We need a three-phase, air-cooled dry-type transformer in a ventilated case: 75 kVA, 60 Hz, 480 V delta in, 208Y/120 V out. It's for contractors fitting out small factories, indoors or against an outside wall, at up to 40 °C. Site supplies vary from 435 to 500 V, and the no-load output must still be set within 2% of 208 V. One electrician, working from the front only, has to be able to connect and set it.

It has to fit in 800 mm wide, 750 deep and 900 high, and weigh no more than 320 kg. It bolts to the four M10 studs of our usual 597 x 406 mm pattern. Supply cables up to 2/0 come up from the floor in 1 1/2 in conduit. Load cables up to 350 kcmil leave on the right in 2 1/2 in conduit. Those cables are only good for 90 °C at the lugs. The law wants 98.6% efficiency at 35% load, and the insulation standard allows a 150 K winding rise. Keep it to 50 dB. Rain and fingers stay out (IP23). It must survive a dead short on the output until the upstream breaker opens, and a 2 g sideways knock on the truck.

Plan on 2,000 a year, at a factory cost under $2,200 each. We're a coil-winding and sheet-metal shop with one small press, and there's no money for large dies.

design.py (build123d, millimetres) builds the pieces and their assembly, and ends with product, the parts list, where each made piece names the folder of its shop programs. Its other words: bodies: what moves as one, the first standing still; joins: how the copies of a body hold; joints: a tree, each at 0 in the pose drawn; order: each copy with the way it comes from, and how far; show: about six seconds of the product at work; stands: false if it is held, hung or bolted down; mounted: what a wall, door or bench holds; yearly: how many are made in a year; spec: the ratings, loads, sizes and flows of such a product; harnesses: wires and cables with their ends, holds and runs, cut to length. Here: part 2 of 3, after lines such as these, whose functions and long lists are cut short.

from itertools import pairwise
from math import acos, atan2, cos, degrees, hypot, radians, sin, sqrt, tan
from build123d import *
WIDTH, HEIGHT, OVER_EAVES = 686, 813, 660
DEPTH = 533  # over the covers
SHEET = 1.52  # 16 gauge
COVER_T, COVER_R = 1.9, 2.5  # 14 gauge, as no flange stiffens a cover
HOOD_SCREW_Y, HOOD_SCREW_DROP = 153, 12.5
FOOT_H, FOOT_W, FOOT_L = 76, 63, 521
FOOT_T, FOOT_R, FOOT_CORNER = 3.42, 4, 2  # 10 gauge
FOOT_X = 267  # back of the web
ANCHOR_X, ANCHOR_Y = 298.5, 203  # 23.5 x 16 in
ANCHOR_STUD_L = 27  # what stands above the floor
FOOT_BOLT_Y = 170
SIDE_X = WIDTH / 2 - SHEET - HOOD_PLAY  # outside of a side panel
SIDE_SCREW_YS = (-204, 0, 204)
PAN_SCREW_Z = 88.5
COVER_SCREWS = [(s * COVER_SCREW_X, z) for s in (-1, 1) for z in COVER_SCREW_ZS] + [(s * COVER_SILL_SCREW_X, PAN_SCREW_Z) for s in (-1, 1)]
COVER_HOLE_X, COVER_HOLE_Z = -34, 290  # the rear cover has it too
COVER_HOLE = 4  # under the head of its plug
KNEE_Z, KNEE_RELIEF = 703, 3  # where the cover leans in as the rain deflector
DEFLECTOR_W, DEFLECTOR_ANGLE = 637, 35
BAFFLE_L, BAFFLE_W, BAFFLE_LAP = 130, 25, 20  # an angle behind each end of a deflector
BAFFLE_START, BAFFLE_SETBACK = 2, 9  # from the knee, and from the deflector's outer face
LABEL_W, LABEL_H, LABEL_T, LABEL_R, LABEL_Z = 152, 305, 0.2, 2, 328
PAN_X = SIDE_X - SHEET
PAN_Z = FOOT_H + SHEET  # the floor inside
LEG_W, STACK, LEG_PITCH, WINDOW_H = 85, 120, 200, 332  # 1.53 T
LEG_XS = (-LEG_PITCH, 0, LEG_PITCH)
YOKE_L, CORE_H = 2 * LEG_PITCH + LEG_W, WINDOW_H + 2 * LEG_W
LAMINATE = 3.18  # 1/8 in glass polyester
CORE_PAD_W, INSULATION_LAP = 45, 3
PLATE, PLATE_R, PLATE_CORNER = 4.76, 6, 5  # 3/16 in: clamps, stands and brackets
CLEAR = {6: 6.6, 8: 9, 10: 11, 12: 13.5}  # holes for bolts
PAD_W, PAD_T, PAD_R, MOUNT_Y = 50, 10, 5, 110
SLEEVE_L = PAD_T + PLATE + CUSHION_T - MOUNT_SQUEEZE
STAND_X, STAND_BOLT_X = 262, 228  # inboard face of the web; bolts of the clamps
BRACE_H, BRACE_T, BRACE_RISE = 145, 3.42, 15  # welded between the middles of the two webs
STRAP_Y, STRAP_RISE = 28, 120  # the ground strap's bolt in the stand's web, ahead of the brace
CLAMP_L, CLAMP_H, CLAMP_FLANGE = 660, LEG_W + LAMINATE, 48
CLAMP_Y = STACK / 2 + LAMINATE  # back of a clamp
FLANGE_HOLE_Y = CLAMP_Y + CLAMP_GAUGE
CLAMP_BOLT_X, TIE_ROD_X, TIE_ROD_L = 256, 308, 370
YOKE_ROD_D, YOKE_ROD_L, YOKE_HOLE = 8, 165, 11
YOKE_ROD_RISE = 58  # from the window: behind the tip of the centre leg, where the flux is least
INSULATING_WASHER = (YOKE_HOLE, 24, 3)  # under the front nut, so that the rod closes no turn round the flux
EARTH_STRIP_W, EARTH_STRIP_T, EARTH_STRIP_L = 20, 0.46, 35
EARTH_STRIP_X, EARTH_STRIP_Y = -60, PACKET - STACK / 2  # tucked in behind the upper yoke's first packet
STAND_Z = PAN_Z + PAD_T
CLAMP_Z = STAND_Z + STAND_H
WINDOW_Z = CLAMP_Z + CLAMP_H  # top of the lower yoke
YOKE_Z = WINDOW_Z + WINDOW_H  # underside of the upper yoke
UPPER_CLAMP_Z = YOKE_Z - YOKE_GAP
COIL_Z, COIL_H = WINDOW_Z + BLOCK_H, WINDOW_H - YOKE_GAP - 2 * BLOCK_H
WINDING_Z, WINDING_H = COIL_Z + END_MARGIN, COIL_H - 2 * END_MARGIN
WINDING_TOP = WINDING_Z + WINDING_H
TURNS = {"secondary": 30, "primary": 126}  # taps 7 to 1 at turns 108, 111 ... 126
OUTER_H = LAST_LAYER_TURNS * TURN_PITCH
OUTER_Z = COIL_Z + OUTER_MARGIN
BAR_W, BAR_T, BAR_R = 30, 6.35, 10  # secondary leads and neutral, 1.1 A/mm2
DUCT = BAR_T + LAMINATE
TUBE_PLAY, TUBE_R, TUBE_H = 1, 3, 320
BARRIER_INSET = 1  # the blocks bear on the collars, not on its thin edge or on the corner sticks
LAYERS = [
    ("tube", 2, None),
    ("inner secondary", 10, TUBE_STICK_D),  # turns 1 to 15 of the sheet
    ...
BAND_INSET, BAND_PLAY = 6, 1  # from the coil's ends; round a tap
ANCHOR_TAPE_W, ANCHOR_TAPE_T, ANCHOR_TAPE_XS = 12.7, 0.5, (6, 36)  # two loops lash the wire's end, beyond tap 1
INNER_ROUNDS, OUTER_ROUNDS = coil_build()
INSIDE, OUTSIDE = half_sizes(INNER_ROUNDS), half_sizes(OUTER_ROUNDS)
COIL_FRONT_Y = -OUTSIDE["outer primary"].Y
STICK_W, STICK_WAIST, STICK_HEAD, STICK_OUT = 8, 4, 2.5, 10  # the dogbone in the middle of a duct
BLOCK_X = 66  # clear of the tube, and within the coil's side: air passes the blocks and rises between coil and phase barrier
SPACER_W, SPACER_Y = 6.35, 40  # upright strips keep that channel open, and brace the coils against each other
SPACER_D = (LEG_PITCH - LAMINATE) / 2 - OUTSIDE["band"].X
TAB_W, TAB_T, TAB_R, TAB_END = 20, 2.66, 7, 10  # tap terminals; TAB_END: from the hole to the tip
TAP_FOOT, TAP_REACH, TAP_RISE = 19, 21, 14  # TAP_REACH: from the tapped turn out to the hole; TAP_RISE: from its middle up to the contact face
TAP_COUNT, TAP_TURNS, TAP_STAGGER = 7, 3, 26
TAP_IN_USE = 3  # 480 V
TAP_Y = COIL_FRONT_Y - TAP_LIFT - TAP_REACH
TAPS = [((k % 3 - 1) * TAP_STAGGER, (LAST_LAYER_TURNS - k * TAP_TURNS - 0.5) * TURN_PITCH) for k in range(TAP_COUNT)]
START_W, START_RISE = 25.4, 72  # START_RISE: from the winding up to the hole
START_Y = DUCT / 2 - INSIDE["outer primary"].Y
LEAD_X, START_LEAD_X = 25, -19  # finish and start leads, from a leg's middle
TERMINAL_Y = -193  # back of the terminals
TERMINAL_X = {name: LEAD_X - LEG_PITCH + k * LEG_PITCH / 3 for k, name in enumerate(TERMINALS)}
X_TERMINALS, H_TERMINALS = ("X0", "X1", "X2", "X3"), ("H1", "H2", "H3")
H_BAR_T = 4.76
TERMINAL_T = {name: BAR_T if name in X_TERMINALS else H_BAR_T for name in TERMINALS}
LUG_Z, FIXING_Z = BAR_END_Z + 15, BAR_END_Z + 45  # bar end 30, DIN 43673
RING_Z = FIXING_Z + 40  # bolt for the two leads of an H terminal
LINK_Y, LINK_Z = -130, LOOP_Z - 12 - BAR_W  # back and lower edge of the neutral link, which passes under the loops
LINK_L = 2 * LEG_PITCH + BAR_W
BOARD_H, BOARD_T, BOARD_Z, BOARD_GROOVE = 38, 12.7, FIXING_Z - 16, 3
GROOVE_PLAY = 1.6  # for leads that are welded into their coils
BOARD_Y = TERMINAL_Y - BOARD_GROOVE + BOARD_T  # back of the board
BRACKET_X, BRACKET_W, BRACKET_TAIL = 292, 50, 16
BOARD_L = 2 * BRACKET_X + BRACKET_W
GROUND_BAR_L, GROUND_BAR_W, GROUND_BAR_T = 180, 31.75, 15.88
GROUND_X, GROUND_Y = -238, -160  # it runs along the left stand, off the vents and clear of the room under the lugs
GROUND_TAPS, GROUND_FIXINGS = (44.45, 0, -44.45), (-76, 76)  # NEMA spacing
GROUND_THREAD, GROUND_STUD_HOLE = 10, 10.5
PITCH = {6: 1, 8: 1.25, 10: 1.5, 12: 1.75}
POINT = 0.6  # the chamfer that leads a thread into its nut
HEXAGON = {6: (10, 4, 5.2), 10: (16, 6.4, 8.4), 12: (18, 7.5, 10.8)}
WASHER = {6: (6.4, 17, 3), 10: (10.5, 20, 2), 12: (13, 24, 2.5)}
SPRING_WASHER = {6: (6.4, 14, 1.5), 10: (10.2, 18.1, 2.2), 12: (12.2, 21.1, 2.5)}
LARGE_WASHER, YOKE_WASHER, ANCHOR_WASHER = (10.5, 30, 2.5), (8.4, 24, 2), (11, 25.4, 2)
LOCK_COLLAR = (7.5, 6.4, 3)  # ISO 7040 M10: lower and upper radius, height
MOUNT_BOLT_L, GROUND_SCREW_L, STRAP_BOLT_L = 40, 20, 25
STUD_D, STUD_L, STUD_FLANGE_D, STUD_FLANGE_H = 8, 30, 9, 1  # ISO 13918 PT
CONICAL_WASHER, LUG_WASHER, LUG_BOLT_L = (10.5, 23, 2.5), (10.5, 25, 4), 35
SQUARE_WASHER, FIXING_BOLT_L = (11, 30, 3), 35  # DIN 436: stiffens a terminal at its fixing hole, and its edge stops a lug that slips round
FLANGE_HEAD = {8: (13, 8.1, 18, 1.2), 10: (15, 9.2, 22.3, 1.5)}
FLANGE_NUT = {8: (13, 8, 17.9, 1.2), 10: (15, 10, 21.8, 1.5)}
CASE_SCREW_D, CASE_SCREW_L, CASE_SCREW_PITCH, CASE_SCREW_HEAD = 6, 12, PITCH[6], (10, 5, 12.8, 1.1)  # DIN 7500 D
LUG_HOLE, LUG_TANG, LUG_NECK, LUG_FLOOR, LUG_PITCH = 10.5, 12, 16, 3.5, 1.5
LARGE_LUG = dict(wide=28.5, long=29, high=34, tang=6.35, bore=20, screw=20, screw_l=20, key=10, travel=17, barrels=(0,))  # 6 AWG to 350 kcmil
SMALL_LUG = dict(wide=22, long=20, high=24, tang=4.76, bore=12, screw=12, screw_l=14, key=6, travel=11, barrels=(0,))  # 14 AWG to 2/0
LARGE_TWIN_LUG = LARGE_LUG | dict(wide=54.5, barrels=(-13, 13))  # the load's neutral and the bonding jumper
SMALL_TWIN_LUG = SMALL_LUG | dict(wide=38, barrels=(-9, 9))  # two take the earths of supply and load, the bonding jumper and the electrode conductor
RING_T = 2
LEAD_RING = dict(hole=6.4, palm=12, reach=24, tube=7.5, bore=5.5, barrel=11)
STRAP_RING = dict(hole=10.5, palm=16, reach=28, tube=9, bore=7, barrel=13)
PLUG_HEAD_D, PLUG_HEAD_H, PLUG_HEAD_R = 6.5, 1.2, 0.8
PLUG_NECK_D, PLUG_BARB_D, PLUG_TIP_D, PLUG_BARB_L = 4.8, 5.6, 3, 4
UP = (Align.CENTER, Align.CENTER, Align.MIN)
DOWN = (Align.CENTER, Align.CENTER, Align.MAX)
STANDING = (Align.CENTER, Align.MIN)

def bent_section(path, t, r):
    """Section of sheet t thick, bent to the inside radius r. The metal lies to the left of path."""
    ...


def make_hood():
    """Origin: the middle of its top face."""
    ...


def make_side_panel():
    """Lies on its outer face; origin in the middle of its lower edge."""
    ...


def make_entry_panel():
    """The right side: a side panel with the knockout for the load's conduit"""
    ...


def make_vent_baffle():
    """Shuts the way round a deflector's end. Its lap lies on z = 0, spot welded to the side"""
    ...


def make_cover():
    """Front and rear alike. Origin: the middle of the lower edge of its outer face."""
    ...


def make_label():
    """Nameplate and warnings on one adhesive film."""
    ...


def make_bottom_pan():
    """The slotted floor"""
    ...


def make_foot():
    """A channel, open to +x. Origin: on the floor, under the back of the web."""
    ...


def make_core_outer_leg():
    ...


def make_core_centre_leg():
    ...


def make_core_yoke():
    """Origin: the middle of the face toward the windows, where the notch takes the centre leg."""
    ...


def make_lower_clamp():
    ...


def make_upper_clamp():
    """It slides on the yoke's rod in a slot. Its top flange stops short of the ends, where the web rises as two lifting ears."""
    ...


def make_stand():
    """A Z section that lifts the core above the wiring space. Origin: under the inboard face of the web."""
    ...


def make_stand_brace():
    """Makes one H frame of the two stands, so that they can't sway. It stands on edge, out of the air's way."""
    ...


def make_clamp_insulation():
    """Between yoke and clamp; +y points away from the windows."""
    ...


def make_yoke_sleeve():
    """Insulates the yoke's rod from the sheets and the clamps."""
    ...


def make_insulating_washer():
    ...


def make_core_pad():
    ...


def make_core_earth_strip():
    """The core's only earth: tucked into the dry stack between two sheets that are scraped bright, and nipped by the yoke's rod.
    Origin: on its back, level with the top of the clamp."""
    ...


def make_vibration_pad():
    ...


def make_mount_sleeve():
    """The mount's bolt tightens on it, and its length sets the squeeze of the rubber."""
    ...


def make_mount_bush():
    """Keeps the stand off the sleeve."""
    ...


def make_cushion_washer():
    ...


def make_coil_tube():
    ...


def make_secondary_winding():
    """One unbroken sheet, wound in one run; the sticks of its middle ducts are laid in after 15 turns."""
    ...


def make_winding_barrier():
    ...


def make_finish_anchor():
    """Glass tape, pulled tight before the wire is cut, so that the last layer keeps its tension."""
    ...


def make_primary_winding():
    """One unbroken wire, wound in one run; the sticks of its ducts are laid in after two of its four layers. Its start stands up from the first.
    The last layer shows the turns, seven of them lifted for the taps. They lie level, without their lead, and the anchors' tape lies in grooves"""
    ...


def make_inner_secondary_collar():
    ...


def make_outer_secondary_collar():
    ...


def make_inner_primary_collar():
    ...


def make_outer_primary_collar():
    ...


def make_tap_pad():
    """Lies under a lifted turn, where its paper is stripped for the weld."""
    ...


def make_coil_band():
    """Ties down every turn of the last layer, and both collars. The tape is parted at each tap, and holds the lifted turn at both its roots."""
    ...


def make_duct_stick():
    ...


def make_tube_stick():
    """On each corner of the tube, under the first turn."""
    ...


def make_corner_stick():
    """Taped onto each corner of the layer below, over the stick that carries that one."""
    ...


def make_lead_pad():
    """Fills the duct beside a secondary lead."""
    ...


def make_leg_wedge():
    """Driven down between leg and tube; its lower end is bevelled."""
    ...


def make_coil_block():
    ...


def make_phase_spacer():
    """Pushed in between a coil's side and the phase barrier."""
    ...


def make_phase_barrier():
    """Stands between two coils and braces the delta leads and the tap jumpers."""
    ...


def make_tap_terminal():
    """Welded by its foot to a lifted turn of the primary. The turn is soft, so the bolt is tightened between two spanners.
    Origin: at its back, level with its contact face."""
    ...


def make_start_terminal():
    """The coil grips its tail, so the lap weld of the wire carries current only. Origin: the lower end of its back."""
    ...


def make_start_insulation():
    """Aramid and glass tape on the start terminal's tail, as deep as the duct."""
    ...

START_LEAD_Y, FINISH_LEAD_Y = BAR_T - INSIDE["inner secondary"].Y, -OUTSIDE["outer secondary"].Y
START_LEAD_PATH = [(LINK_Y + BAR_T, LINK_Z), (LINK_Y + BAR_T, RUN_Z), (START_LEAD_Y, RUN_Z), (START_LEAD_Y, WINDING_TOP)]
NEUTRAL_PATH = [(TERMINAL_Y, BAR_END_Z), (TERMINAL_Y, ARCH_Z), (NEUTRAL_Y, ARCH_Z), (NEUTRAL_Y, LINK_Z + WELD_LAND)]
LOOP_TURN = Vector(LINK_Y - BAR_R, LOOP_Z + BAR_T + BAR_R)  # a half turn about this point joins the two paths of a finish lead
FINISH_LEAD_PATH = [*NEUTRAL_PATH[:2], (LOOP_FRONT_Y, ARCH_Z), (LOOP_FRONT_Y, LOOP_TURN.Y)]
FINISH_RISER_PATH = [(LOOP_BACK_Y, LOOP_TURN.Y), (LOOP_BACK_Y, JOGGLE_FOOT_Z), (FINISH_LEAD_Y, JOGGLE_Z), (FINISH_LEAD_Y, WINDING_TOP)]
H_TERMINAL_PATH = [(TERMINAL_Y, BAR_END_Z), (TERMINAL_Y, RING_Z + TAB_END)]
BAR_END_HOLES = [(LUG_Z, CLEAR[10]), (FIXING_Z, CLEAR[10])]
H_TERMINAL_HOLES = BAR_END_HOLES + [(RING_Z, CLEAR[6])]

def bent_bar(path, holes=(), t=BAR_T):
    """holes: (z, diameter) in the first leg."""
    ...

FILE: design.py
def make_start_lead():
    """Welded along the first edge of the secondary's sheet; it ends on the neutral link."""
    return bent_bar(START_LEAD_PATH)


def make_finish_lead():
    """Welded along the last edge of the secondary's sheet; beyond its cooling loop, its end is terminal X1, X2 or X3."""
    terminal, origin = bent_bar(FINISH_LEAD_PATH, BAR_END_HOLES), Vector(*FINISH_LEAD_PATH[0])
    with BuildPart() as bar:
        with BuildSketch(Plane.YZ * Pos(-origin)):
            with Locations(LOOP_TURN):
                Circle(BAR_R + BAR_T)
                Circle(BAR_R, mode=Mode.SUBTRACT)
                Rectangle(4 * BAR_R, 2 * BAR_R, align=STANDING, mode=Mode.SUBTRACT)
            add(bent_section(FINISH_RISER_PATH, BAR_T, BAR_R))
        extrude(amount=BAR_W / 2, both=True)
        add(terminal)
    return bar.part


def make_neutral_terminal():
    return bent_bar(NEUTRAL_PATH, BAR_END_HOLES)


def make_primary_terminal():
    return bent_bar(H_TERMINAL_PATH, H_TERMINAL_HOLES, H_BAR_T)


def make_neutral_link():
    with BuildPart() as link:
        Box(LINK_L, BAR_T, BAR_W, align=(Align.CENTER, Align.MAX, Align.MIN))
    return link.part


def make_terminal_board():
    """Lies on its back; a groove keeps each terminal from turning."""
    with BuildPart() as board:
        with BuildSketch():
            Rectangle(BOARD_L, BOARD_H, align=STANDING)
            with Locations(*[(x, FIXING_Z - BOARD_Z) for x in (-BRACKET_X, BRACKET_X, *TERMINAL_X.values())]):
                Circle(CLEAR[10] / 2, mode=Mode.SUBTRACT)
        extrude(amount=BOARD_T)
        with BuildSketch(Plane.XY.offset(BOARD_T)):
            with Locations(*[(x, 0) for x in TERMINAL_X.values()]):
                Rectangle(BAR_W + GROOVE_PLAY, BOARD_H, align=STANDING)
        extrude(amount=-BOARD_GROOVE, mode=Mode.SUBTRACT)
    return board.part


BRACKET_Z = CLAMP_Z + PLATE
BRACKET_PATH = [(BOARD_Y + FLANGE_HOLE_Y, BOARD_Z + BOARD_H - BRACKET_Z), (BOARD_Y + FLANGE_HOLE_Y, 0), (BRACKET_TAIL, 0)]


def make_board_bracket():
    """Origin: its bolt in the lower flange of the clamp."""
    with BuildPart() as bracket:
        with BuildSketch(Plane.YZ):
            add(bent_section(BRACKET_PATH, PLATE, PLATE_R))
        extrude(amount=BRACKET_W / 2, both=True)
        fillet(bracket.edges().filter_by(Axis.Z).group_by(Axis.Y)[-1], PLATE_CORNER)
        fillet(bracket.edges().filter_by(Axis.Y).group_by(Axis.Z)[-1], PLATE_CORNER)
        Hole(CLEAR[10] / 2)
        with Locations(Plane.XZ * Pos(0, FIXING_Z - BRACKET_Z)):
            Hole(CLEAR[10] / 2)
    return bracket.part


def make_ground_bar():
    with BuildPart() as bar:
        with BuildSketch():
            Rectangle(GROUND_BAR_L, GROUND_BAR_W)
            with Locations(*[(x, 0) for x in GROUND_TAPS]):
                Circle(GROUND_THREAD / 2, mode=Mode.SUBTRACT)
            with Locations(*[(x, 0) for x in GROUND_FIXINGS]):
                Circle(GROUND_STUD_HOLE / 2, mode=Mode.SUBTRACT)
        extrude(amount=GROUND_BAR_T)
    return bar.part


# ================================================================ bought parts
def hexagon(flats, height, both_ends=True):
    """A hexagon on z = 0, its corners turned off."""
    r, corner = flats / 2, flats / 2 / cos(radians(30)) + 0.05
    cut = 0.8 * (corner - r)
    with BuildPart(mode=Mode.PRIVATE) as prism:
        with BuildSketch():
            RegularPolygon(r, 6, major_radius=False)
        extrude(amount=height)
        with BuildSketch(Plane.XZ):
            foot = [(r - 0.05, 0), (corner, cut)] if both_ends else [(corner, 0)]
            Polygon((0, 0), *foot, (corner, height - cut), (r - 0.05, height), (0, height), align=None)
        revolve(axis=Axis.Z, mode=Mode.INTERSECT)
    return prism.part


def flanged_hexagon(flats, height, flange, edge):
    with BuildPart(mode=Mode.PRIVATE) as head:
        add(hexagon(flats, height, both_ends=False))
        Cylinder(flange / 2, edge, align=UP)
        with Locations((0, 0, edge)):
            Cone(flange / 2, 0.48 * flats, 0.22 * (flange - flats), align=UP)
    return head.part


def shank(d, length, point=POINT):
    with BuildPart(mode=Mode.PRIVATE) as rod:
        Cylinder(d / 2, length, align=DOWN)
        chamfer(rod.edges().sort_by(Axis.Z)[0], point)
    return rod.part


def make_case_screw():
    with BuildPart() as screw:
        add(flanged_hexagon(*CASE_SCREW_HEAD))
        add(shank(CASE_SCREW_D, CASE_SCREW_L))
    return screw.part


def make_hole_plug():
    """Keeps rain and wires from the terminals behind the cover. Origin: under its head."""
    with BuildPart() as plug:
        Cylinder(PLUG_HEAD_D / 2, PLUG_HEAD_H, align=UP)
        fillet(plug.edges().sort_by(Axis.Z)[-1], PLUG_HEAD_R)
        Cylinder(PLUG_NECK_D / 2, COVER_T, align=DOWN)
        with Locations((0, 0, -COVER_T)):
            Cone(PLUG_TIP_D / 2, PLUG_BARB_D / 2, PLUG_BARB_L, align=DOWN)
    return plug.part


def make_bolt(d, length):
    with BuildPart() as bolt:
        add(hexagon(*HEXAGON[d][:2]))
        add(shank(d, length))
    return bolt.part


def make_flange_bolt(d, length):
    with BuildPart() as bolt:
        add(flanged_hexagon(*FLANGE_HEAD[d]))
        add(shank(d, length))
    return bolt.part


def make_weld_stud():
    with BuildPart() as stud:
        add(shank(STUD_D, STUD_L), rotation=(180, 0, 0))
        Cylinder(STUD_FLANGE_D / 2, STUD_FLANGE_H, align=UP)
    return stud.part


def make_rod(d, length):
    with BuildPart() as rod:
        add(shank(d, length))
        chamfer(rod.edges().sort_by(Axis.Z)[-1], POINT)
    return rod.part


def make_nut(d):
    with BuildPart() as nut:
        add(hexagon(HEXAGON[d][0], HEXAGON[d][2]))
        Hole(d / 2)
    return nut.part


def make_lock_nut():
    """ISO 7040 M10."""
    flats, _, height = HEXAGON[10]
    with BuildPart() as nut:
        add(hexagon(flats, height))
        with Locations((0, 0, height)):
            Cone(*LOCK_COLLAR, align=UP)
        Hole(10 / 2)
    return nut.part


def make_flange_nut(d):
    with BuildPart() as nut:
        add(flanged_hexagon(*FLANGE_NUT[d]))
        Hole(d / 2)
    return nut.part


def make_washer(bore, outside, t):
    with BuildPart() as washer:
        Cylinder(outside / 2, t, align=UP)
        Hole(bore / 2)
    return washer.part


def make_square_washer(bore, side, t):
    with BuildPart() as washer:
        Box(side, side, t, align=UP)
        Hole(bore / 2)
    return washer.part


def make_spring_washer(bore, outside, t):
    """Pressed flat."""
    with BuildPart() as washer:
        Cylinder(outside / 2, t, align=UP)
        Hole(bore / 2)
        with Locations(Location((outside / 2, 0, t / 2), (30, 0, 0))):
            Box(outside / 2, 0.5, 4 * t, mode=Mode.SUBTRACT)
    return washer.part


def make_lug(lug):
    """Its tang lies on z = 0 with the hole at the origin; the cable comes from +x."""
    axis_z = LUG_FLOOR + lug["bore"] / 2
    with BuildPart() as body:
        with BuildSketch(Plane.XZ) as section:
            end = LUG_NECK + lug["long"]
            Polygon((-LUG_TANG, 0), (end, 0), (end, lug["high"]), (LUG_NECK, lug["high"]), (LUG_NECK, lug["tang"]), (-LUG_TANG, lug["tang"]), align=None)
            fillet(section.vertices().group_by(Axis.Y)[-1], 1.5)
        extrude(amount=lug["wide"] / 2, both=True)
        Hole(LUG_HOLE / 2)
        with BuildSketch(Plane.YZ.offset(LUG_NECK)), Locations(*[(y, axis_z) for y in lug["barrels"]]):
            Circle(lug["bore"] / 2 + 0.2)
        extrude(amount=lug["long"], mode=Mode.SUBTRACT)
        with Locations(*[(LUG_NECK + lug["long"] / 2, y, LUG_FLOOR + lug["bore"] - lug["travel"]) for y in lug["barrels"]]):
            Cylinder(lug["screw"] / 2, lug["high"], align=UP, mode=Mode.SUBTRACT)
    return body.part


def make_lug_screw(lug):
    """Origin: the middle of its top face."""
    with BuildPart() as screw:
        add(shank(lug["screw"], lug["screw_l"], 2))
        with BuildSketch():
            RegularPolygon(lug["key"] / 2, 6, major_radius=False)
        extrude(amount=-lug["key"], mode=Mode.SUBTRACT)
    return screw.part


def make_ring_lug(ring):
    """Its palm lies on z = 0 with the hole at the origin; the cable leaves along +x."""
    palm, tube, neck = ring["palm"], ring["tube"], ring["reach"] - ring["barrel"]
    flat = neck - 4
    with BuildPart() as lug:
        with BuildSketch():
            Circle(palm / 2)
            Rectangle(flat, palm, align=(Align.MIN, Align.CENTER))
            Circle(ring["hole"] / 2, mode=Mode.SUBTRACT)
        extrude(amount=RING_T)
        with BuildSketch(Plane.YZ.offset(flat)):
            RectangleRounded(palm, RING_T, 0.4, align=STANDING)
        with BuildSketch(Plane.YZ.offset(neck)):
            RectangleRounded(tube, tube, 0.45 * tube, align=STANDING)
        loft()
        with BuildSketch(Plane.YZ.offset(neck)):
            RectangleRounded(tube, tube, 0.45 * tube, align=STANDING)
            with Locations((0, tube / 2)):
                Circle(ring["bore"] / 2, mode=Mode.SUBTRACT)
        extrude(amount=ring["barrel"])
    return lug.part


# ================================================================ places
ABOVE, BELOW, FRONT, REAR, LEFT, RIGHT = (0, 0, 1), (0, 0, -1), (0, -1, 0), (0, 1, 0), (-1, 0, 0), (1, 0, 0)
HALF_TURN = Rot(0, 0, 180)


def seat(at, out, along=None):
    """A place on a face, with z out of it and x along it."""
    return Plane(at, x_dir=along or (REAR if out[0] else RIGHT), z_dir=out).location


def lifted(place, height):
    return place * Pos(0, 0, height)


def behind(place, grip):
    """The face at the other end of a bolt."""
    return lifted(place, -grip) * Rot(180, 0, 0)


def and_opposite(*places):
    return [*places, *(HALF_TURN * p for p in places)]


def on_each_leg(*places):
    return [Pos(x, 0, 0) * p for x in LEG_XS for p in places]


def corners(x, y, z, out=ABOVE):
    return [seat((sx * x, sy * y, z), out) for sx in (-1, 1) for sy in (-1, 1)]


COVER_SCREW_SEATS = and_opposite(*[seat((x, -DEPTH / 2, z), FRONT) for x, z in COVER_SCREWS])
HOOD_SCREW_SEATS = and_opposite(*[seat((-WIDTH / 2, s * HOOD_SCREW_Y, HEIGHT - HOOD_SCREW_DROP), LEFT) for s in (-1, 1)])
SIDE_SCREW_SEATS = and_opposite(*[seat((-SIDE_X, y, PAN_SCREW_Z), LEFT) for y in SIDE_SCREW_YS])
LEFT_SIDE = seat((-SIDE_X, 0, FOOT_H), RIGHT)
DEFLECTOR = Pos(0, -DEPTH / 2, KNEE_Z) * Rot(-DEFLECTOR_ANGLE, 0, 0)  # z runs up the front one, y into the case
BAFFLES = and_opposite(*[DEFLECTOR * seat((s * PAN_X, BAFFLE_SETBACK, BAFFLE_START + BAFFLE_L / 2), (-s, 0, 0)) for s in (-1, 1)])
ANCHORS = corners(ANCHOR_X, ANCHOR_Y, FOOT_T)
MOUNTS = corners(ANCHOR_X, MOUNT_Y, STAND_Z)
TIE_RODS = corners(TIE_ROD_X, FLANGE_HOLE_Y, UPPER_CLAMP_Z + PLATE)
TIE_GRIP = UPPER_CLAMP_Z - WINDOW_Z + 2 * PLATE
YOKE_RODS = [seat((0, -CLAMP_Y - PLATE, z), FRONT) for z in (WINDOW_Z - YOKE_ROD_RISE, YOKE_Z + YOKE_ROD_RISE)]
YOKE_GRIP, YOKE_NUT_LIFT = 2 * (CLAMP_Y + PLATE), INSULATING_WASHER[2] + YOKE_WASHER[2]
YOKE_NUTS = [(lifted(p, YOKE_NUT_LIFT), YOKE_NUT_LIFT + YOKE_GRIP + rear) for p, rear in zip(YOKE_RODS, (0, YOKE_WASHER[2]))]  # front seat and grip
YOKE_WASHERS = [*(lifted(p, INSULATING_WASHER[2]) for p in YOKE_RODS), behind(YOKE_RODS[1], YOKE_GRIP)]  # the third covers the rear clamp's slot
CLAMP_STRIPS = and_opposite(seat((0, -CLAMP_Y, WINDOW_Z - LEG_W / 2), REAR), seat((0, -CLAMP_Y, YOKE_Z + LEG_W / 2), REAR, LEFT))
SPACERS = [Pos((s * LEG_PITCH + side * (LAMINATE + SPACER_D)) / 2, y, OUTER_Z) for y in (-SPACER_Y, SPACER_Y) for s in (-1, 1) for side in (-1, 1)]

# Each duct has a stick in both corners and one in the middle; at the front, a lead stands for that one wherever it lies in the duct.
DUCTS = [layer for layer, _, stick in LAYERS if stick]
ROUND_STICKS = [(layer, sx * x, sy * y) for layer in DUCTS for x, y, _ in INNER_ROUNDS[layer][-1:] for sx in (-1, 1) for sy in (-1, 1)]
STICKS = {"Duct stick": [(layer, 0, side * (INSIDE[layer].Y - DUCT / 2)) for layer in DUCTS for side in (-1, 1) if side > 0 or layer == "outer secondary"],
          "Tube stick": ROUND_STICKS[:4], "Corner stick": ROUND_STICKS[4:]}
STICK_PLACES = {name: on_each_leg(*[Pos(x, y, COIL_Z) for _, x, y in sticks]) for name, sticks in STICKS.items()}
USED_TAP_X, USED_TAP_Z = TAPS[TAP_IN_USE - 1]

GROUND_STUDS = [seat((GROUND_X, GROUND_Y + y, PAN_Z), ABOVE) for y in GROUND_FIXINGS]
GROUND_SEATS = [seat((GROUND_X, GROUND_Y + y, PAN_Z + GROUND_BAR_T), ABOVE, way) for y, way in zip(GROUND_TAPS, ((1, 1, 0), RIGHT, RIGHT))]
X_LUGS, H_LUGS = ([seat((TERMINAL_X[t], TERMINAL_Y - TERMINAL_T[t], LUG_Z), FRONT, BELOW) for t in names] for names in (X_TERMINALS, H_TERMINALS))
FIXINGS = {name: seat((TERMINAL_X[name], TERMINAL_Y - t, FIXING_Z), FRONT) for name, t in TERMINAL_T.items()}
LUGS = {"Neutral lug": (LARGE_TWIN_LUG, X_LUGS[:1]), "Secondary lug": (LARGE_LUG, X_LUGS[1:]),
        "Primary lug": (SMALL_LUG, H_LUGS), "Ground lug": (SMALL_TWIN_LUG, GROUND_SEATS[1:])}
LUG_BOLT_SEATS = [lifted(p, LARGE_LUG["tang"]) for p in X_LUGS] + [lifted(p, SMALL_LUG["tang"]) for p in H_LUGS]
LUG_NUT_SEATS = [behind(p, BAR_T) for p in X_LUGS] + [behind(p, H_BAR_T) for p in H_LUGS]
FIXING_NUT_SEATS = [seat((x, BOARD_Y, FIXING_Z), REAR) for x in TERMINAL_X.values()]


def lug_screw_seats(name):
    """The top face of each screw, with the bore wide open."""
    lug, places = LUGS[name]
    return [p * Pos(LUG_NECK + lug["long"] / 2, y, LUG_FLOOR + lug["bore"] + lug["screw_l"]) for p in places for y in lug["barrels"]]


TAP_RINGS = [seat((x + USED_TAP_X, TAP_Y, OUTER_Z + USED_TAP_Z + TAP_RISE), ABOVE, (aside, -1, 0)) for x, aside in zip(LEG_XS, (-0.5, -0.5, -1))]
START_RINGS = [seat((x, START_Y - BAR_T / 2, WINDING_TOP + START_RISE), FRONT, way) for x, way in zip(LEG_XS, ((2, 0, 1), LEFT, LEFT))]
H_FRONT_RINGS = [seat((TERMINAL_X[t], TERMINAL_Y - H_BAR_T, RING_Z), FRONT, ABOVE) for t in H_TERMINALS]
H_BACK_RINGS = [seat((TERMINAL_X[t], TERMINAL_Y, RING_Z), REAR, ABOVE) for t in H_TERMINALS]
LEAD_RINGS = TAP_RINGS + START_RINGS + H_FRONT_RINGS + H_BACK_RINGS
STRAP_RINGS = [seat((-STAND_X, -STRAP_Y, STAND_Z + STRAP_RISE), RIGHT, BELOW), GROUND_SEATS[0]]
GROUND_SCREWS = [lifted(p, under) for p, under in zip(GROUND_SEATS, (RING_T, SMALL_LUG["tang"], SMALL_LUG["tang"]))]

# Bolt, two washers, spring washer and nut, by thread: what they hold, the face under the head, and the grip.
BOLT_L = {6: 25, 12: 160}
BOLTED = {
    6: [("earth strip", seat((EARTH_STRIP_X, -FLANGE_HOLE_Y, UPPER_CLAMP_Z + CLAMP_H + EARTH_STRIP_T), ABOVE), EARTH_STRIP_T + PLATE),
        *[("tap rings", lifted(p, RING_T), TAB_T + RING_T) for p in TAP_RINGS],
        *[("start rings", behind(p, BAR_T), BAR_T + RING_T) for p in START_RINGS],
        *[("terminal rings", lifted(p, RING_T), H_BAR_T + 2 * RING_T) for p in H_BACK_RINGS]],
    12: [(what, seat((s * CLAMP_BOLT_X, CLAMP_Y + PLATE, z + CLAMP_H / 2), REAR), YOKE_GRIP)
         for what, z in (("lower clamps", CLAMP_Z), ("upper clamps", UPPER_CLAMP_Z)) for s in (-1, 1)],
}
# Flange bolt and serrated flange nut, which bites through the paint and bonds the steel: thread, length, faces under the heads, grip.
FLANGE_BOLTED = {
    "Foot": (8, 16, corners(ANCHOR_X, FOOT_BOLT_Y, FOOT_H - FOOT_T, BELOW), SHEET + FOOT_T),
    "Stand": (10, 25, corners(STAND_BOLT_X, FLANGE_HOLE_Y, CLAMP_Z - PLATE, BELOW), 2 * PLATE),
    "Bracket": (10, 25, [seat((s * BRACKET_X, -FLANGE_HOLE_Y, CLAMP_Z), BELOW) for s in (-1, 1)], 2 * PLATE),
    "Board": (10, 30, [seat((s * BRACKET_X, BOARD_Y - BOARD_T, FIXING_Z), FRONT) for s in (-1, 1)], BOARD_T + PLATE),
}


def bolts(d):
    bolt = make_bolt(d, BOLT_L[d])
    return [lifted(p, WASHER[d][2]) * bolt for _, p, _ in BOLTED[d]]


def washers(d):
    washer = make_washer(*WASHER[d])
    return [face * washer for _, p, grip in BOLTED[d] for face in (p, behind(p, grip))]


def spring_washers(d, make=make_spring_washer):
    washer = make(*SPRING_WASHER[d])
    return [lifted(behind(p, grip), WASHER[d][2]) * washer for _, p, grip in BOLTED[d]]


def nuts(d):
    nut = make_nut(d)
    return [lifted(behind(p, grip), WASHER[d][2] + SPRING_WASHER[d][2]) * nut for _, p, grip in BOLTED[d]]


def flange_bolts(name):
    d, length, places, _ = FLANGE_BOLTED[name]
    return placed(make_flange_bolt(d, length), places)


def flange_nuts(name):
    d, _, places, grip = FLANGE_BOLTED[name]
    return placed(make_flange_nut(d), [behind(p, grip) for p in places])


def placed(piece, places, height=0):
    return [lifted(p, height) * piece for p in places]


if __name__ == "__main__":
    case_screw, large_lug_screw, small_lug_screw = make_case_screw(), make_lug_screw(LARGE_LUG), make_lug_screw(SMALL_LUG)
    coils, windings = on_each_leg(Pos(0, 0, COIL_Z)), on_each_leg(Pos(0, 0, WINDING_Z))
    coil_ends = on_each_leg(Pos(0, 0, COIL_Z), Pos(0, 0, WINDING_TOP))
    outer_ends = on_each_leg(Pos(0, 0, COIL_Z), Pos(0, 0, OUTER_Z + OUTER_H))
    core_z = WINDOW_Z + WINDOW_H / 2
    assembly = Compound(children=[
        Pos(0, 0, FOOT_H) * make_bottom_pan(),  # Bottom pan-1
        *placed(make_foot(), and_opposite(Pos(FOOT_X, 0, 0))),  # Foot
        LEFT_SIDE * make_side_panel(),  # Side panel-1
        HALF_TURN * LEFT_SIDE * make_entry_panel(),  # Entry panel-1
        *placed(make_vent_baffle(), BAFFLES),  # Vent baffle
        *placed(make_cover(), and_opposite(Pos(0, -DEPTH / 2, FOOT_H))),  # Cover
        Pos(0, 0, HEIGHT) * make_hood(),  # Hood-1
        seat((0, -DEPTH / 2, LABEL_Z), FRONT) * make_label(),  # Label-1
        *placed(make_hole_plug(), and_opposite(seat((COVER_HOLE_X, -DEPTH / 2, COVER_HOLE_Z), FRONT))),  # Hole plug
        *placed(case_screw, COVER_SCREW_SEATS),  # Cover screw
        *placed(case_screw, HOOD_SCREW_SEATS),  # Hood screw
        *placed(case_screw, SIDE_SCREW_SEATS),  # Side screw
        *flange_bolts("Foot"),  # Foot bolt
        *flange_nuts("Foot"),  # Foot nut
        *placed(shank(10, ANCHOR_STUD_L), [behind(p, FOOT_T) for p in ANCHORS]),  # Anchor stud
        *placed(make_washer(*ANCHOR_WASHER), ANCHORS),  # Anchor washer
        *placed(make_spring_washer(*SPRING_WASHER[10]), ANCHORS, ANCHOR_WASHER[2]),  # Anchor spring washer
        *placed(make_nut(10), ANCHORS, ANCHOR_WASHER[2] + SPRING_WASHER[10][2]),  # Anchor nut

        *placed(make_vibration_pad(), MOUNTS, -PAD_T),  # Vibration pad
        *placed(make_mount_sleeve(), MOUNTS, -PAD_T),  # Mount sleeve
        *placed(make_mount_bush(), MOUNTS),  # Mount bush
        *placed(make_cushion_washer(), MOUNTS, PLATE),  # Cushion washer
        *placed(make_washer(*LARGE_WASHER), MOUNTS, SLEEVE_L - PAD_T),  # Mount washer
        *placed(make_bolt(10, MOUNT_BOLT_L), [behind(p, PAD_T + SHEET + FOOT_T) for p in MOUNTS]),  # Mount bolt
        *placed(make_lock_nut(), MOUNTS, SLEEVE_L - PAD_T + LARGE_WASHER[2]),  # Mount nut
        *placed(make_stand(), and_opposite(Pos(STAND_X, 0, STAND_Z))),  # Stand
        seat((0, BRACE_T / 2, STAND_Z + BRACE_RISE), FRONT) * make_stand_brace(),  # Stand brace-1
        *flange_bolts("Stand"),  # Stand bolt
        *flange_nuts("Stand"),  # Stand nut
        *placed(make_lower_clamp(), and_opposite(Pos(0, -CLAMP_Y, CLAMP_Z))),  # Lower clamp
        *placed(make_upper_clamp(), and_opposite(Pos(0, -CLAMP_Y, UPPER_CLAMP_Z))),  # Upper clamp
        *placed(make_rod(10, TIE_ROD_L), TIE_RODS, (TIE_ROD_L - TIE_GRIP) / 2),  # Tie rod
        *placed(make_flange_nut(10), TIE_RODS + [behind(p, TIE_GRIP) for p in TIE_RODS]),  # Tie nut

        *placed(make_core_yoke(), [seat((0, 0, WINDOW_Z), BELOW), seat((0, 0, YOKE_Z), ABOVE)]),  # Core yoke
        *placed(make_core_outer_leg(), and_opposite(Pos(LEG_PITCH, 0, core_z))),  # Core outer leg
        Pos(0, 0, core_z) * make_core_centre_leg(),  # Core centre leg-1
        *placed(make_core_pad(), and_opposite(Pos((YOKE_L - CORE_PAD_W) / 2 + INSULATION_LAP, 0, CLAMP_Z))),  # Core pad
        *placed(make_clamp_insulation(), CLAMP_STRIPS),  # Clamp insulation
        *placed(make_yoke_sleeve(), YOKE_RODS, -YOKE_GRIP),  # Yoke sleeve
        *placed(make_insulating_washer(), YOKE_RODS),  # Insulating washer
        *placed(make_washer(*YOKE_WASHER), YOKE_WASHERS),  # Yoke washer
        *placed(make_rod(YOKE_ROD_D, YOKE_ROD_L), [lifted(p, (YOKE_ROD_L - grip) / 2) for p, grip in YOKE_NUTS]),  # Yoke rod
        *placed(make_flange_nut(YOKE_ROD_D), [face for p, grip in YOKE_NUTS for face in (p, behind(p, grip))]),  # Yoke nut
        Pos(EARTH_STRIP_X, EARTH_STRIP_Y, UPPER_CLAMP_Z + CLAMP_H) * make_core_earth_strip(),  # Core earth strip-1

        *placed(make_coil_tube(), coils, (COIL_H - TUBE_H) / 2),  # Coil tube
        *placed(make_secondary_winding(), windings),  # Secondary winding
        *placed(make_winding_barrier(), coils, BARRIER_INSET),  # Winding barrier
        *placed(make_primary_winding(), windings),  # Primary winding
        *placed(make_inner_secondary_collar(), coil_ends),  # Inner secondary collar
        *placed(make_outer_secondary_collar(), coil_ends),  # Outer secondary collar
        *placed(make_inner_primary_collar(), coil_ends),  # Inner primary collar
        *placed(make_outer_primary_collar(), outer_ends),  # Outer primary collar
        *placed(make_finish_anchor(), on_each_leg(*[seat((x, COIL_FRONT_Y, OUTER_Z + OUTER_H), RIGHT) for x in ANCHOR_TAPE_XS])),  # Finish anchor
        *placed(make_coil_band(), coils, BAND_INSET),  # Coil band
        *placed(make_duct_stick(), STICK_PLACES["Duct stick"], -STICK_OUT),  # Duct stick
        *placed(make_tube_stick(), STICK_PLACES["Tube stick"], BARRIER_INSET),  # Tube stick
        *placed(make_corner_stick(), STICK_PLACES["Corner stick"], BARRIER_INSET),  # Corner stick
        *placed(make_start_lead(), on_each_leg(Pos(START_LEAD_X, *START_LEAD_PATH[0]))),  # Start lead
        *placed(make_finish_lead(), on_each_leg(Pos(LEAD_X, *FINISH_LEAD_PATH[0]))),  # Finish lead
        *placed(make_lead_pad(), on_each_leg(Pos(START_LEAD_X, START_LEAD_Y + LAMINATE / 2, COIL_Z), Pos(LEAD_X, FINISH_LEAD_Y - DUCT + LAMINATE / 2, COIL_Z))),  # Lead pad

        *placed(make_tap_terminal(), on_each_leg(*[Pos(x, TAP_Y + TAP_REACH, OUTER_Z + z + TAP_RISE) for x, z in TAPS])),  # Tap terminal
        *placed(make_tap_pad(), on_each_leg(*[seat((x, COIL_FRONT_Y, OUTER_Z + z), FRONT) for x, z in TAPS])),  # Tap pad
        *placed(make_start_terminal(), on_each_leg(Pos(0, START_Y + BAR_T / 2, WINDING_Z))),  # Start terminal
        *placed(make_start_insulation(), on_each_leg(Pos(0, START_Y, COIL_Z))),  # Start insulation
        *placed(make_leg_wedge(), on_each_leg(*and_opposite(Pos(0, -STACK / 2, COIL_Z + (COIL_H - TUBE_H) / 2)))),  # Leg wedge
        *placed(make_coil_block(), [p for z in (WINDOW_Z, COIL_Z + COIL_H) for p in on_each_leg(Pos(-BLOCK_X, 0, z), Pos(BLOCK_X, 0, z))]),  # Coil block
        *placed(make_phase_barrier(), [seat((s * LEG_PITCH / 2, 0, WINDOW_Z), RIGHT) for s in (-1, 1)], -LAMINATE / 2),  # Phase barrier
        *placed(make_phase_spacer(), SPACERS),  # Phase spacer

        Pos(START_LEAD_X, LINK_Y, LINK_Z) * make_neutral_link(),  # Neutral link-1
        Pos(TERMINAL_X["X0"], *NEUTRAL_PATH[0]) * make_neutral_terminal(),  # Neutral terminal-1
        *placed(make_primary_terminal(), [Pos(TERMINAL_X[t], *H_TERMINAL_PATH[0]) for t in H_TERMINALS]),  # Primary terminal
        seat((0, BOARD_Y, BOARD_Z), FRONT) * make_terminal_board(),  # Terminal board-1
        *placed(make_square_washer(*SQUARE_WASHER), FIXINGS.values()),  # Square washer
        *placed(make_board_bracket(), [Pos(s * BRACKET_X, -FLANGE_HOLE_Y, BRACKET_Z) for s in (-1, 1)]),  # Board bracket
        *flange_bolts("Bracket"),  # Bracket bolt
        *flange_nuts("Bracket"),  # Bracket nut
        *flange_bolts("Board"),  # Board bolt
        *flange_nuts("Board"),  # Board nut
        seat((GROUND_X, GROUND_Y, PAN_Z), ABOVE, REAR) * make_ground_bar(),  # Ground bar-1
        *placed(make_weld_stud(), GROUND_STUDS),  # Ground stud
        *placed(make_flange_nut(STUD_D), GROUND_STUDS, GROUND_BAR_T),  # Ground bar nut
        lifted(STRAP_RINGS[0], RING_T) * make_washer(*WASHER[10]),  # Strap washer-1
        lifted(STRAP_RINGS[0], RING_T + WASHER[10][2]) * make_bolt(10, STRAP_BOLT_L),  # Strap bolt-1
        behind(STRAP_RINGS[0], PLATE) * make_flange_nut(10),  # Strap nut-1
        *placed(make_washer(*WASHER[10]), GROUND_SCREWS),  # Ground washer
        *placed(make_spring_washer(*SPRING_WASHER[10]), GROUND_SCREWS, WASHER[10][2]),  # Ground spring washer
        *placed(make_bolt(10, GROUND_SCREW_L), GROUND_SCREWS, WASHER[10][2] + SPRING_WASHER[10][2]),  # Ground screw
        X_LUGS[0] * make_lug(LARGE_TWIN_LUG),  # Neutral lug-1
        *placed(large_lug_screw, lug_screw_seats("Neutral lug")),  # Neutral lug screw
        *placed(make_lug(LARGE_LUG), X_LUGS[1:]),  # Secondary lug
        *placed(large_lug_screw, lug_screw_seats("Secondary lug")),  # Secondary lug screw
        *placed(make_lug(SMALL_LUG), H_LUGS),  # Primary lug
        *placed(small_lug_screw, lug_screw_seats("Primary lug")),  # Primary lug screw
        *placed(make_washer(*LUG_WASHER), LUG_BOLT_SEATS + LUG_NUT_SEATS),  # Lug washer
        *placed(make_bolt(10, LUG_BOLT_L), LUG_BOLT_SEATS, LUG_WASHER[2]),  # Lug bolt
        *placed(make_washer(*CONICAL_WASHER), LUG_NUT_SEATS, LUG_WASHER[2]),  # Conical washer
        *placed(make_nut(10), LUG_NUT_SEATS, LUG_WASHER[2] + CONICAL_WASHER[2]),  # Lug nut
        *placed(make_lug(SMALL_TWIN_LUG), GROUND_SEATS[1:]),  # Ground lug
        *placed(small_lug_screw, lug_screw_seats("Ground lug")),  # Ground lug screw
        *placed(make_ring_lug(LEAD_RING), LEAD_RINGS),  # Lead ring terminal
        *placed(make_ring_lug(STRAP_RING), STRAP_RINGS),  # Earth ring terminal

        *bolts(6),  # Bolt M6
        *washers(6),  # Washer M6
        *spring_washers(6, make_washer),  # Spring washer M6
        *nuts(6),  # Nut M6
        *placed(make_bolt(10, FIXING_BOLT_L), FIXINGS.values(), SQUARE_WASHER[2]),  # Bolt M10
        *placed(make_washer(*WASHER[10]), FIXING_NUT_SEATS),  # Washer M10
        *placed(make_spring_washer(*SPRING_WASHER[10]), FIXING_NUT_SEATS, WASHER[10][2]),  # Spring washer M10
        *placed(make_nut(10), FIXING_NUT_SEATS, WASHER[10][2] + SPRING_WASHER[10][2]),  # Nut M10
        *bolts(12),  # Bolt M12
        *washers(12),  # Washer M12
        *spring_washers(12),  # Spring washer M12
        *nuts(12),  # Nut M12
    ])


# ================================================================ pieces
GREY, BLACK, RED, AMBER, IVORY = "#b2bab7 paint", "#26282a paint", "#a8372d plastic", "#cf9a45 plastic", "#e3d3a4 plastic"
VARNISHED = "#4a4d52 plastic"
CORE_STEEL, GLASS_POLYESTER, BAR_ALLOY = "grain-oriented electrical steel", "GPO-3 laminate", "aluminium 1350"
MADE = {
    ("steel DC01", GREY): ["Hood", "Cover", "Side panel", "Entry panel", "Vent baffle", "Bottom pan"],
    ("mild steel S235", GREY): ["Foot"],
    ("polyester film", "white plastic"): ["Label"],
    ("mild steel S235", BLACK): ["Stand", "Stand brace", "Lower clamp", "Upper clamp", "Board bracket"],
    ("structural steel S355", "zinc steel"): ["Mount sleeve"],
    ("rubber CR", "black rubber"): ["Vibration pad", "Mount bush", "Cushion washer"],
    (CORE_STEEL, VARNISHED): ["Core yoke", "Core outer leg", "Core centre leg"],
    (GLASS_POLYESTER, RED): ["Core pad", "Clamp insulation", "Lead pad", "Leg wedge", "Coil block", "Phase barrier", "Phase spacer", "Terminal board"],
    ("filament-wound GRP", IVORY): ["Yoke sleeve", "Insulating washer"],
    ("insulation winding", IVORY): ["Coil tube", "Winding barrier", "Start insulation", "Finish anchor",
                                    "Inner secondary collar", "Outer secondary collar", "Inner primary collar", "Outer primary collar"],
    ("insulation winding", "clear"): ["Coil band"],  # soaked with varnish, the tape lets the turns show through
    ("aramid paper", IVORY): ["Tap pad"],
    ("pultruded GRP", IVORY): ["Duct stick", "Tube stick", "Corner stick"],
    ("aluminium winding", AMBER): ["Secondary winding", "Primary winding"],
    # Every bolted contact face is tinned. Bars and tabs are plated in bulk before they come to the coils, with the weld end left bare.
    (BAR_ALLOY, "aluminium"): ["Start lead", "Neutral link"],
    (BAR_ALLOY, "tin"): ["Finish lead", "Neutral terminal"],
    ("aluminium 6101-T6", "tin"): ["Primary terminal", "Tap terminal", "Start terminal"],
    ("copper ETP", "tin"): ["Core earth strip", "Ground bar"],
}


def thread(male, d, z0, z1, pitch=None, x=0, y=0):
    return {"male": male, "d": d, "pitch": pitch or PITCH[d], "from": [x, y, z0], "to": [x, y, z1]}


def plated(name, grams, *threads):
    return {"bought": name, "material": "steel", "finish": "zinc steel", "grams": grams, "threads": list(threads)}


def flange_bolt_entry(d, length, serrated):
    """A head that lies on paint is serrated like its nut, so that both parts are earthed."""
    grams = {(8, 16): 15.9, (10, 25): 30.1, (10, 30): 32.6}[d, length]
    return plated("serrated " * serrated + f"hex flange bolt M{d} x {length}, class 8.8, zinc plated, DIN 6921", grams, thread(True, d, -2 * PITCH[d], -length))


def flange_nut_entry(d):
    return plated(f"serrated flange nut M{d}, class 8, zinc plated, DIN 6923", {8: 7.9, 10: 13}[d], thread(False, d, 0, FLANGE_NUT[d][1]))


def spring_washer_entry(d):
    if d == 6:
        return plated("conical spring washer M6, 6.4 x 14 x 1.5, DIN 6796", 1.4)
    return plated(f"spring lock washer M{d}, DIN 127 B", {10: 2.6, 12: 4}[d])


def washer_entry(d):
    return plated("thick flat washer M6, 6.4 x 17 x 3, zinc plated, DIN 7349", 4.6) if d == 6 else {"bought": f"ISO7089 M{d}"}


PIECES = {name: {"folder": name.lower().replace(" ", "_"), "material": material, "finish": finish} for (material, finish), names in MADE.items() for name in names}
PIECES["Core earth strip"]["flexible"] = True  # copper foil
PIECES["Ground bar"]["threads"] = [thread(False, GROUND_THREAD, 0, GROUND_BAR_T, x=x) for x in GROUND_TAPS]
PIECES |= {
    "Hole plug": {"bought": f"push-in sealing plug for a {COVER_HOLE} mm hole, EPDM", "material": "rubber EPDM", "finish": "#747b7a plastic", "grams": 0.15},
    "Anchor stud": plated("floor anchor stud M10, zinc plated", 17, thread(True, 10, 0, -ANCHOR_STUD_L)),
    "Anchor washer": plated("flat washer 3/8 in, 11 x 25.4 x 2", 6.5),
    "Anchor spring washer": spring_washer_entry(10),
    "Anchor nut": {"bought": "ISO4032 M10"},
    "Mount washer": plated("large or penny washer ISO7093 M10, 30 x 2.5, zinc steel", 12.2),
    "Mount bolt": {"bought": f"ISO4017 M10x{MOUNT_BOLT_L}"},
    "Mount nut": {"bought": "ISO7040 M10"},
    "Tie rod": {"bought": f"ROD M10x{TIE_ROD_L}"},
    "Tie nut": flange_nut_entry(10),
    "Yoke rod": {"bought": f"ROD M{YOKE_ROD_D}x{YOKE_ROD_L}"},  # class 8.8
    "Yoke washer": plated("large or penny washer ISO7093 M8, 24 x 2, zinc steel", 6.2),
    "Yoke nut": flange_nut_entry(YOKE_ROD_D),
    "Ground stud": {"bought": f"weld stud M{STUD_D} x {STUD_L}, ISO 13918 PT, steel 4.8, copper plated", "material": "mild steel S235",
                    "finish": "copper plated steel", "grams": 9.7, "threads": [thread(True, STUD_D, 2 * STUD_FLANGE_H, STUD_L)]},
    "Ground bar nut": flange_nut_entry(STUD_D),
    "Ground washer": {"bought": "ISO7089 M10"},
    "Ground spring washer": spring_washer_entry(10),
    "Ground screw": {"bought": f"ISO4017 M10x{GROUND_SCREW_L}"},
    "Strap washer": {"bought": "ISO7089 M10"},
    "Strap bolt": {"bought": f"ISO4017 M10x{STRAP_BOLT_L}"},
    "Strap nut": flange_nut_entry(10),
    "Square washer": plated("square washer M10, 11 x 30 x 3, zinc plated, DIN 436", 19),
    "Lug washer": plated("thick flat washer M10, 10.5 x 25 x 4, zinc plated, DIN 7349", 12.7),
    "Lug bolt": {"bought": f"ISO4017 M10x{LUG_BOLT_L}"},
    "Conical washer": plated("conical spring washer M10, 10.5 x 23 x 2.5, DIN 6796", 6.5),
    "Lug nut": {"bought": "ISO4032 M10"},
    "Lead ring terminal": {"bought": "bare ring terminal 16 mm2, M6", "material": "copper, tinned", "finish": "tin", "grams": 4.9},
    "Earth ring terminal": {"bought": "bare ring terminal 25 mm2, M10", "material": "copper, tinned", "finish": "tin", "grams": 6.5},
}
for name in ("Cover screw", "Hood screw", "Side screw"):
    PIECES[name] = plated("hexagon washer head thread-forming screw M6 x 12, serrated, DIN 7500 D", 5.5, thread(True, CASE_SCREW_D, 0, -CASE_SCREW_L, -CASE_SCREW_PITCH))
for d, length in (BOLT_L | {10: FIXING_BOLT_L}).items():
    PIECES |= {f"Bolt M{d}": {"bought": f"ISO4017 M{d}x{length}"}, f"Washer M{d}": washer_entry(d),
               f"Spring washer M{d}": spring_washer_entry(d), f"Nut M{d}": {"bought": f"ISO4032 M{d}"}}
for name, (d, length, _, _) in FLANGE_BOLTED.items():
    PIECES |= {f"{name} bolt": flange_bolt_entry(d, length, serrated=name != "Board"), f"{name} nut": flange_nut_entry(d)}
for name, (lug, _) in LUGS.items():
    cables, grams, screw_grams = ("6 AWG to 350 kcmil", 52, 14) if lug["bore"] == LARGE_LUG["bore"] else ("14 AWG to 2/0", 26, 3)
    barrels = len(lug["barrels"])
    unit = {"bought": "two-barrel " * (barrels == 2) + f"set-screw cable lug, {cables}, 600 V, for an M10 stud", "material": "aluminium", "finish": "tin"}
    floor = LUG_FLOOR + lug["bore"] - lug["travel"]
    PIECES[name] = unit | {"grams": barrels * grams,
                           "threads": [thread(False, lug["screw"], lug["high"], floor, LUG_PITCH, LUG_NECK + lug["long"] / 2, y) for y in lug["barrels"]]}
    PIECES[f"{name} screw"] = unit | {"grams": screw_grams, "threads": [thread(True, lug["screw"], 0, -lug["screw_l"], LUG_PITCH)]}


# ================================================================ joins
def copies(name, count, first=1):
    return [f"{name}-{k}" for k in range(first, first + count)]


def sticks_under(layer, n):
    return [f"{name}-{(n - 1) * len(sticks) + k}" for name, sticks in STICKS.items() for k, stick in enumerate(sticks, 1) if stick[0] == layer]


def collars_of(layer, n):
    return copies(f"{layer.capitalize()} collar", 2, 2 * n - 1)


def taps_of(n, name="Tap terminal"):
    return copies(name, TAP_COUNT, (n - 1) * TAP_COUNT + 1)


def anchors_of(n):
    return copies("Finish anchor", len(ANCHOR_TAPE_XS), (n - 1) * len(ANCHOR_TAPE_XS) + 1)


COILS = (1, 2, 3)
LEGS = ("Core outer leg-2", "Core centre leg-1", "Core outer leg-1")
SIDES = {"Side panel-1": ["Vent baffle-1", "Vent baffle-4"], "Entry panel-1": ["Vent baffle-2", "Vent baffle-3"]}
WINDING_OF = {f"{half} {name}": f"{name.capitalize()} winding" for name in TURNS for half in ("inner", "outer")}
# The label is self-adhesive. Aluminium is TIG welded, the baffles are spot welded, the ground studs welded by capacitor discharge,
# and the brace MIG welded, with fillets of 3 on both faces.
# All other glue is varnish: core and coils are stacked, wound and clamped dry, and then dipped and baked as one.
JOINS = [["Label-1", "Cover-1", "glue"], ["Neutral terminal-1", "Neutral link-1", "weld"]]
JOINS += [[stand, "Stand brace-1", "weld"] for stand in copies("Stand", 2)]
JOINS += [[stud, "Bottom pan-1", "weld"] for stud in copies("Ground stud", 2)]
JOINS += [[baffle, side, "weld"] for side, baffles in SIDES.items() for baffle in baffles]
JOINS += [[plug, cover, "snap"] for plug, cover in zip(copies("Hole plug", 2), copies("Cover", 2))]
JOINS += [[leg, yoke, "glue"] for leg in LEGS for yoke in copies("Core yoke", 2)]
JOINS += [[pad, "Core yoke-1", "glue"] for pad in copies("Core pad", 2)]
for strip, yoke, clamp in zip(copies("Clamp insulation", 4), 2 * copies("Core yoke", 2), ("Lower clamp-1", "Upper clamp-1", "Lower clamp-2", "Upper clamp-2")):
    JOINS += [[strip, yoke, "glue"], [strip, clamp, "glue"]]
for spacer, (k, n) in zip(copies("Phase spacer", len(SPACERS)), 2 * [(1, 1), (1, 2), (2, 2), (2, 3)]):
    JOINS += [[spacer, f"Phase barrier-{k}", "glue"], [spacer, f"Coil band-{n}", "glue"]]
for n, leg in zip(COILS, LEGS):
    tube, secondary, barrier, primary = (f"{name}-{n}" for name in ("Coil tube", "Secondary winding", "Winding barrier", "Primary winding"))
    JOINS += [[secondary, tube, "glue"], [barrier, secondary, "glue"], [primary, barrier, "glue"]]
    for layer, over in zip(DUCTS, (secondary, secondary, barrier, primary)):
        JOINS += [[stick, over, "glue"] for stick in sticks_under(layer, n)]
    JOINS += [[ring, f"{winding}-{n}", "glue"] for layer, winding in WINDING_OF.items() for ring in collars_of(layer, n)]
    JOINS += [[tape, primary, "glue"] for tape in (f"Coil band-{n}", f"Start insulation-{n}", *anchors_of(n), *taps_of(n, "Tap pad"))]
    JOINS += [[f"Coil band-{n}", ring, "glue"] for ring in collars_of("outer primary", n)]
    JOINS += [[f"Start terminal-{n}", f"Start insulation-{n}", "glue"]]
    JOINS += [[f"Lead pad-{2 * n - 1}", tube, "glue"], [f"Lead pad-{2 * n}", f"Finish lead-{n}", "glue"]]
    JOINS += [[wedge, other, "glue"] for wedge in copies("Leg wedge", 2, 2 * n - 1) for other in (leg, tube)]
    for end, first in enumerate((2 * n - 1, 2 * n + 5)):
        JOINS += [[block, collars_of(layer, n)[end], "glue"] for block in copies("Coil block", 2, first) for layer in WINDING_OF]
    JOINS += [[f"Start lead-{n}", secondary, "weld"], [f"Finish lead-{n}", secondary, "weld"], [f"Start lead-{n}", "Neutral link-1", "weld"]]
    JOINS += [[f"Start terminal-{n}", primary, "weld"], *([tap, primary, "weld"] for tap in taps_of(n))]


# ================================================================ what is opened by hand
def out_of(place):
    return [round(v, 6) for v in place.z_axis.direction]


def screw_joint(name, place, pitch, turns, **more):
    return {"name": name, "type": "screw", "on": "frame", "moves": name, "at": list(place.position), "axis": out_of(place), "pitch": pitch, "range": turns} | more


UNSCREWED = round(360 * CASE_SCREW_L / CASE_SCREW_PITCH)
# A cover comes off outward and down, so that its deflector passes under the eave; it is stood on the floor and turned aside.
# Covers and hood have no hinge or guide: their joints are the ways along which hands carry them
COVER_DIP, COVER_ASIDE, HOOD_TRAVEL = radians(30), 160, 200
COVER_TRAVEL = round(FOOT_H / sin(COVER_DIP), 2)
SCREWS_OF = {panel: [f"{panel} screw {k + 1}" for k in range(count)] for panel, count in
             (("front cover", len(COVER_SCREWS)), ("rear cover", len(COVER_SCREWS)), ("hood", len(HOOD_SCREW_SEATS)))}
PANEL_SCREWS = sum(SCREWS_OF.values(), [])
BODIES = {"frame": ["Bottom pan-1"], "front cover": ["Cover-1", "Hole plug-1", "Label-1"], "rear cover": ["Cover-2", "Hole plug-2"], "hood": ["Hood-1"]}
JOINTS = []
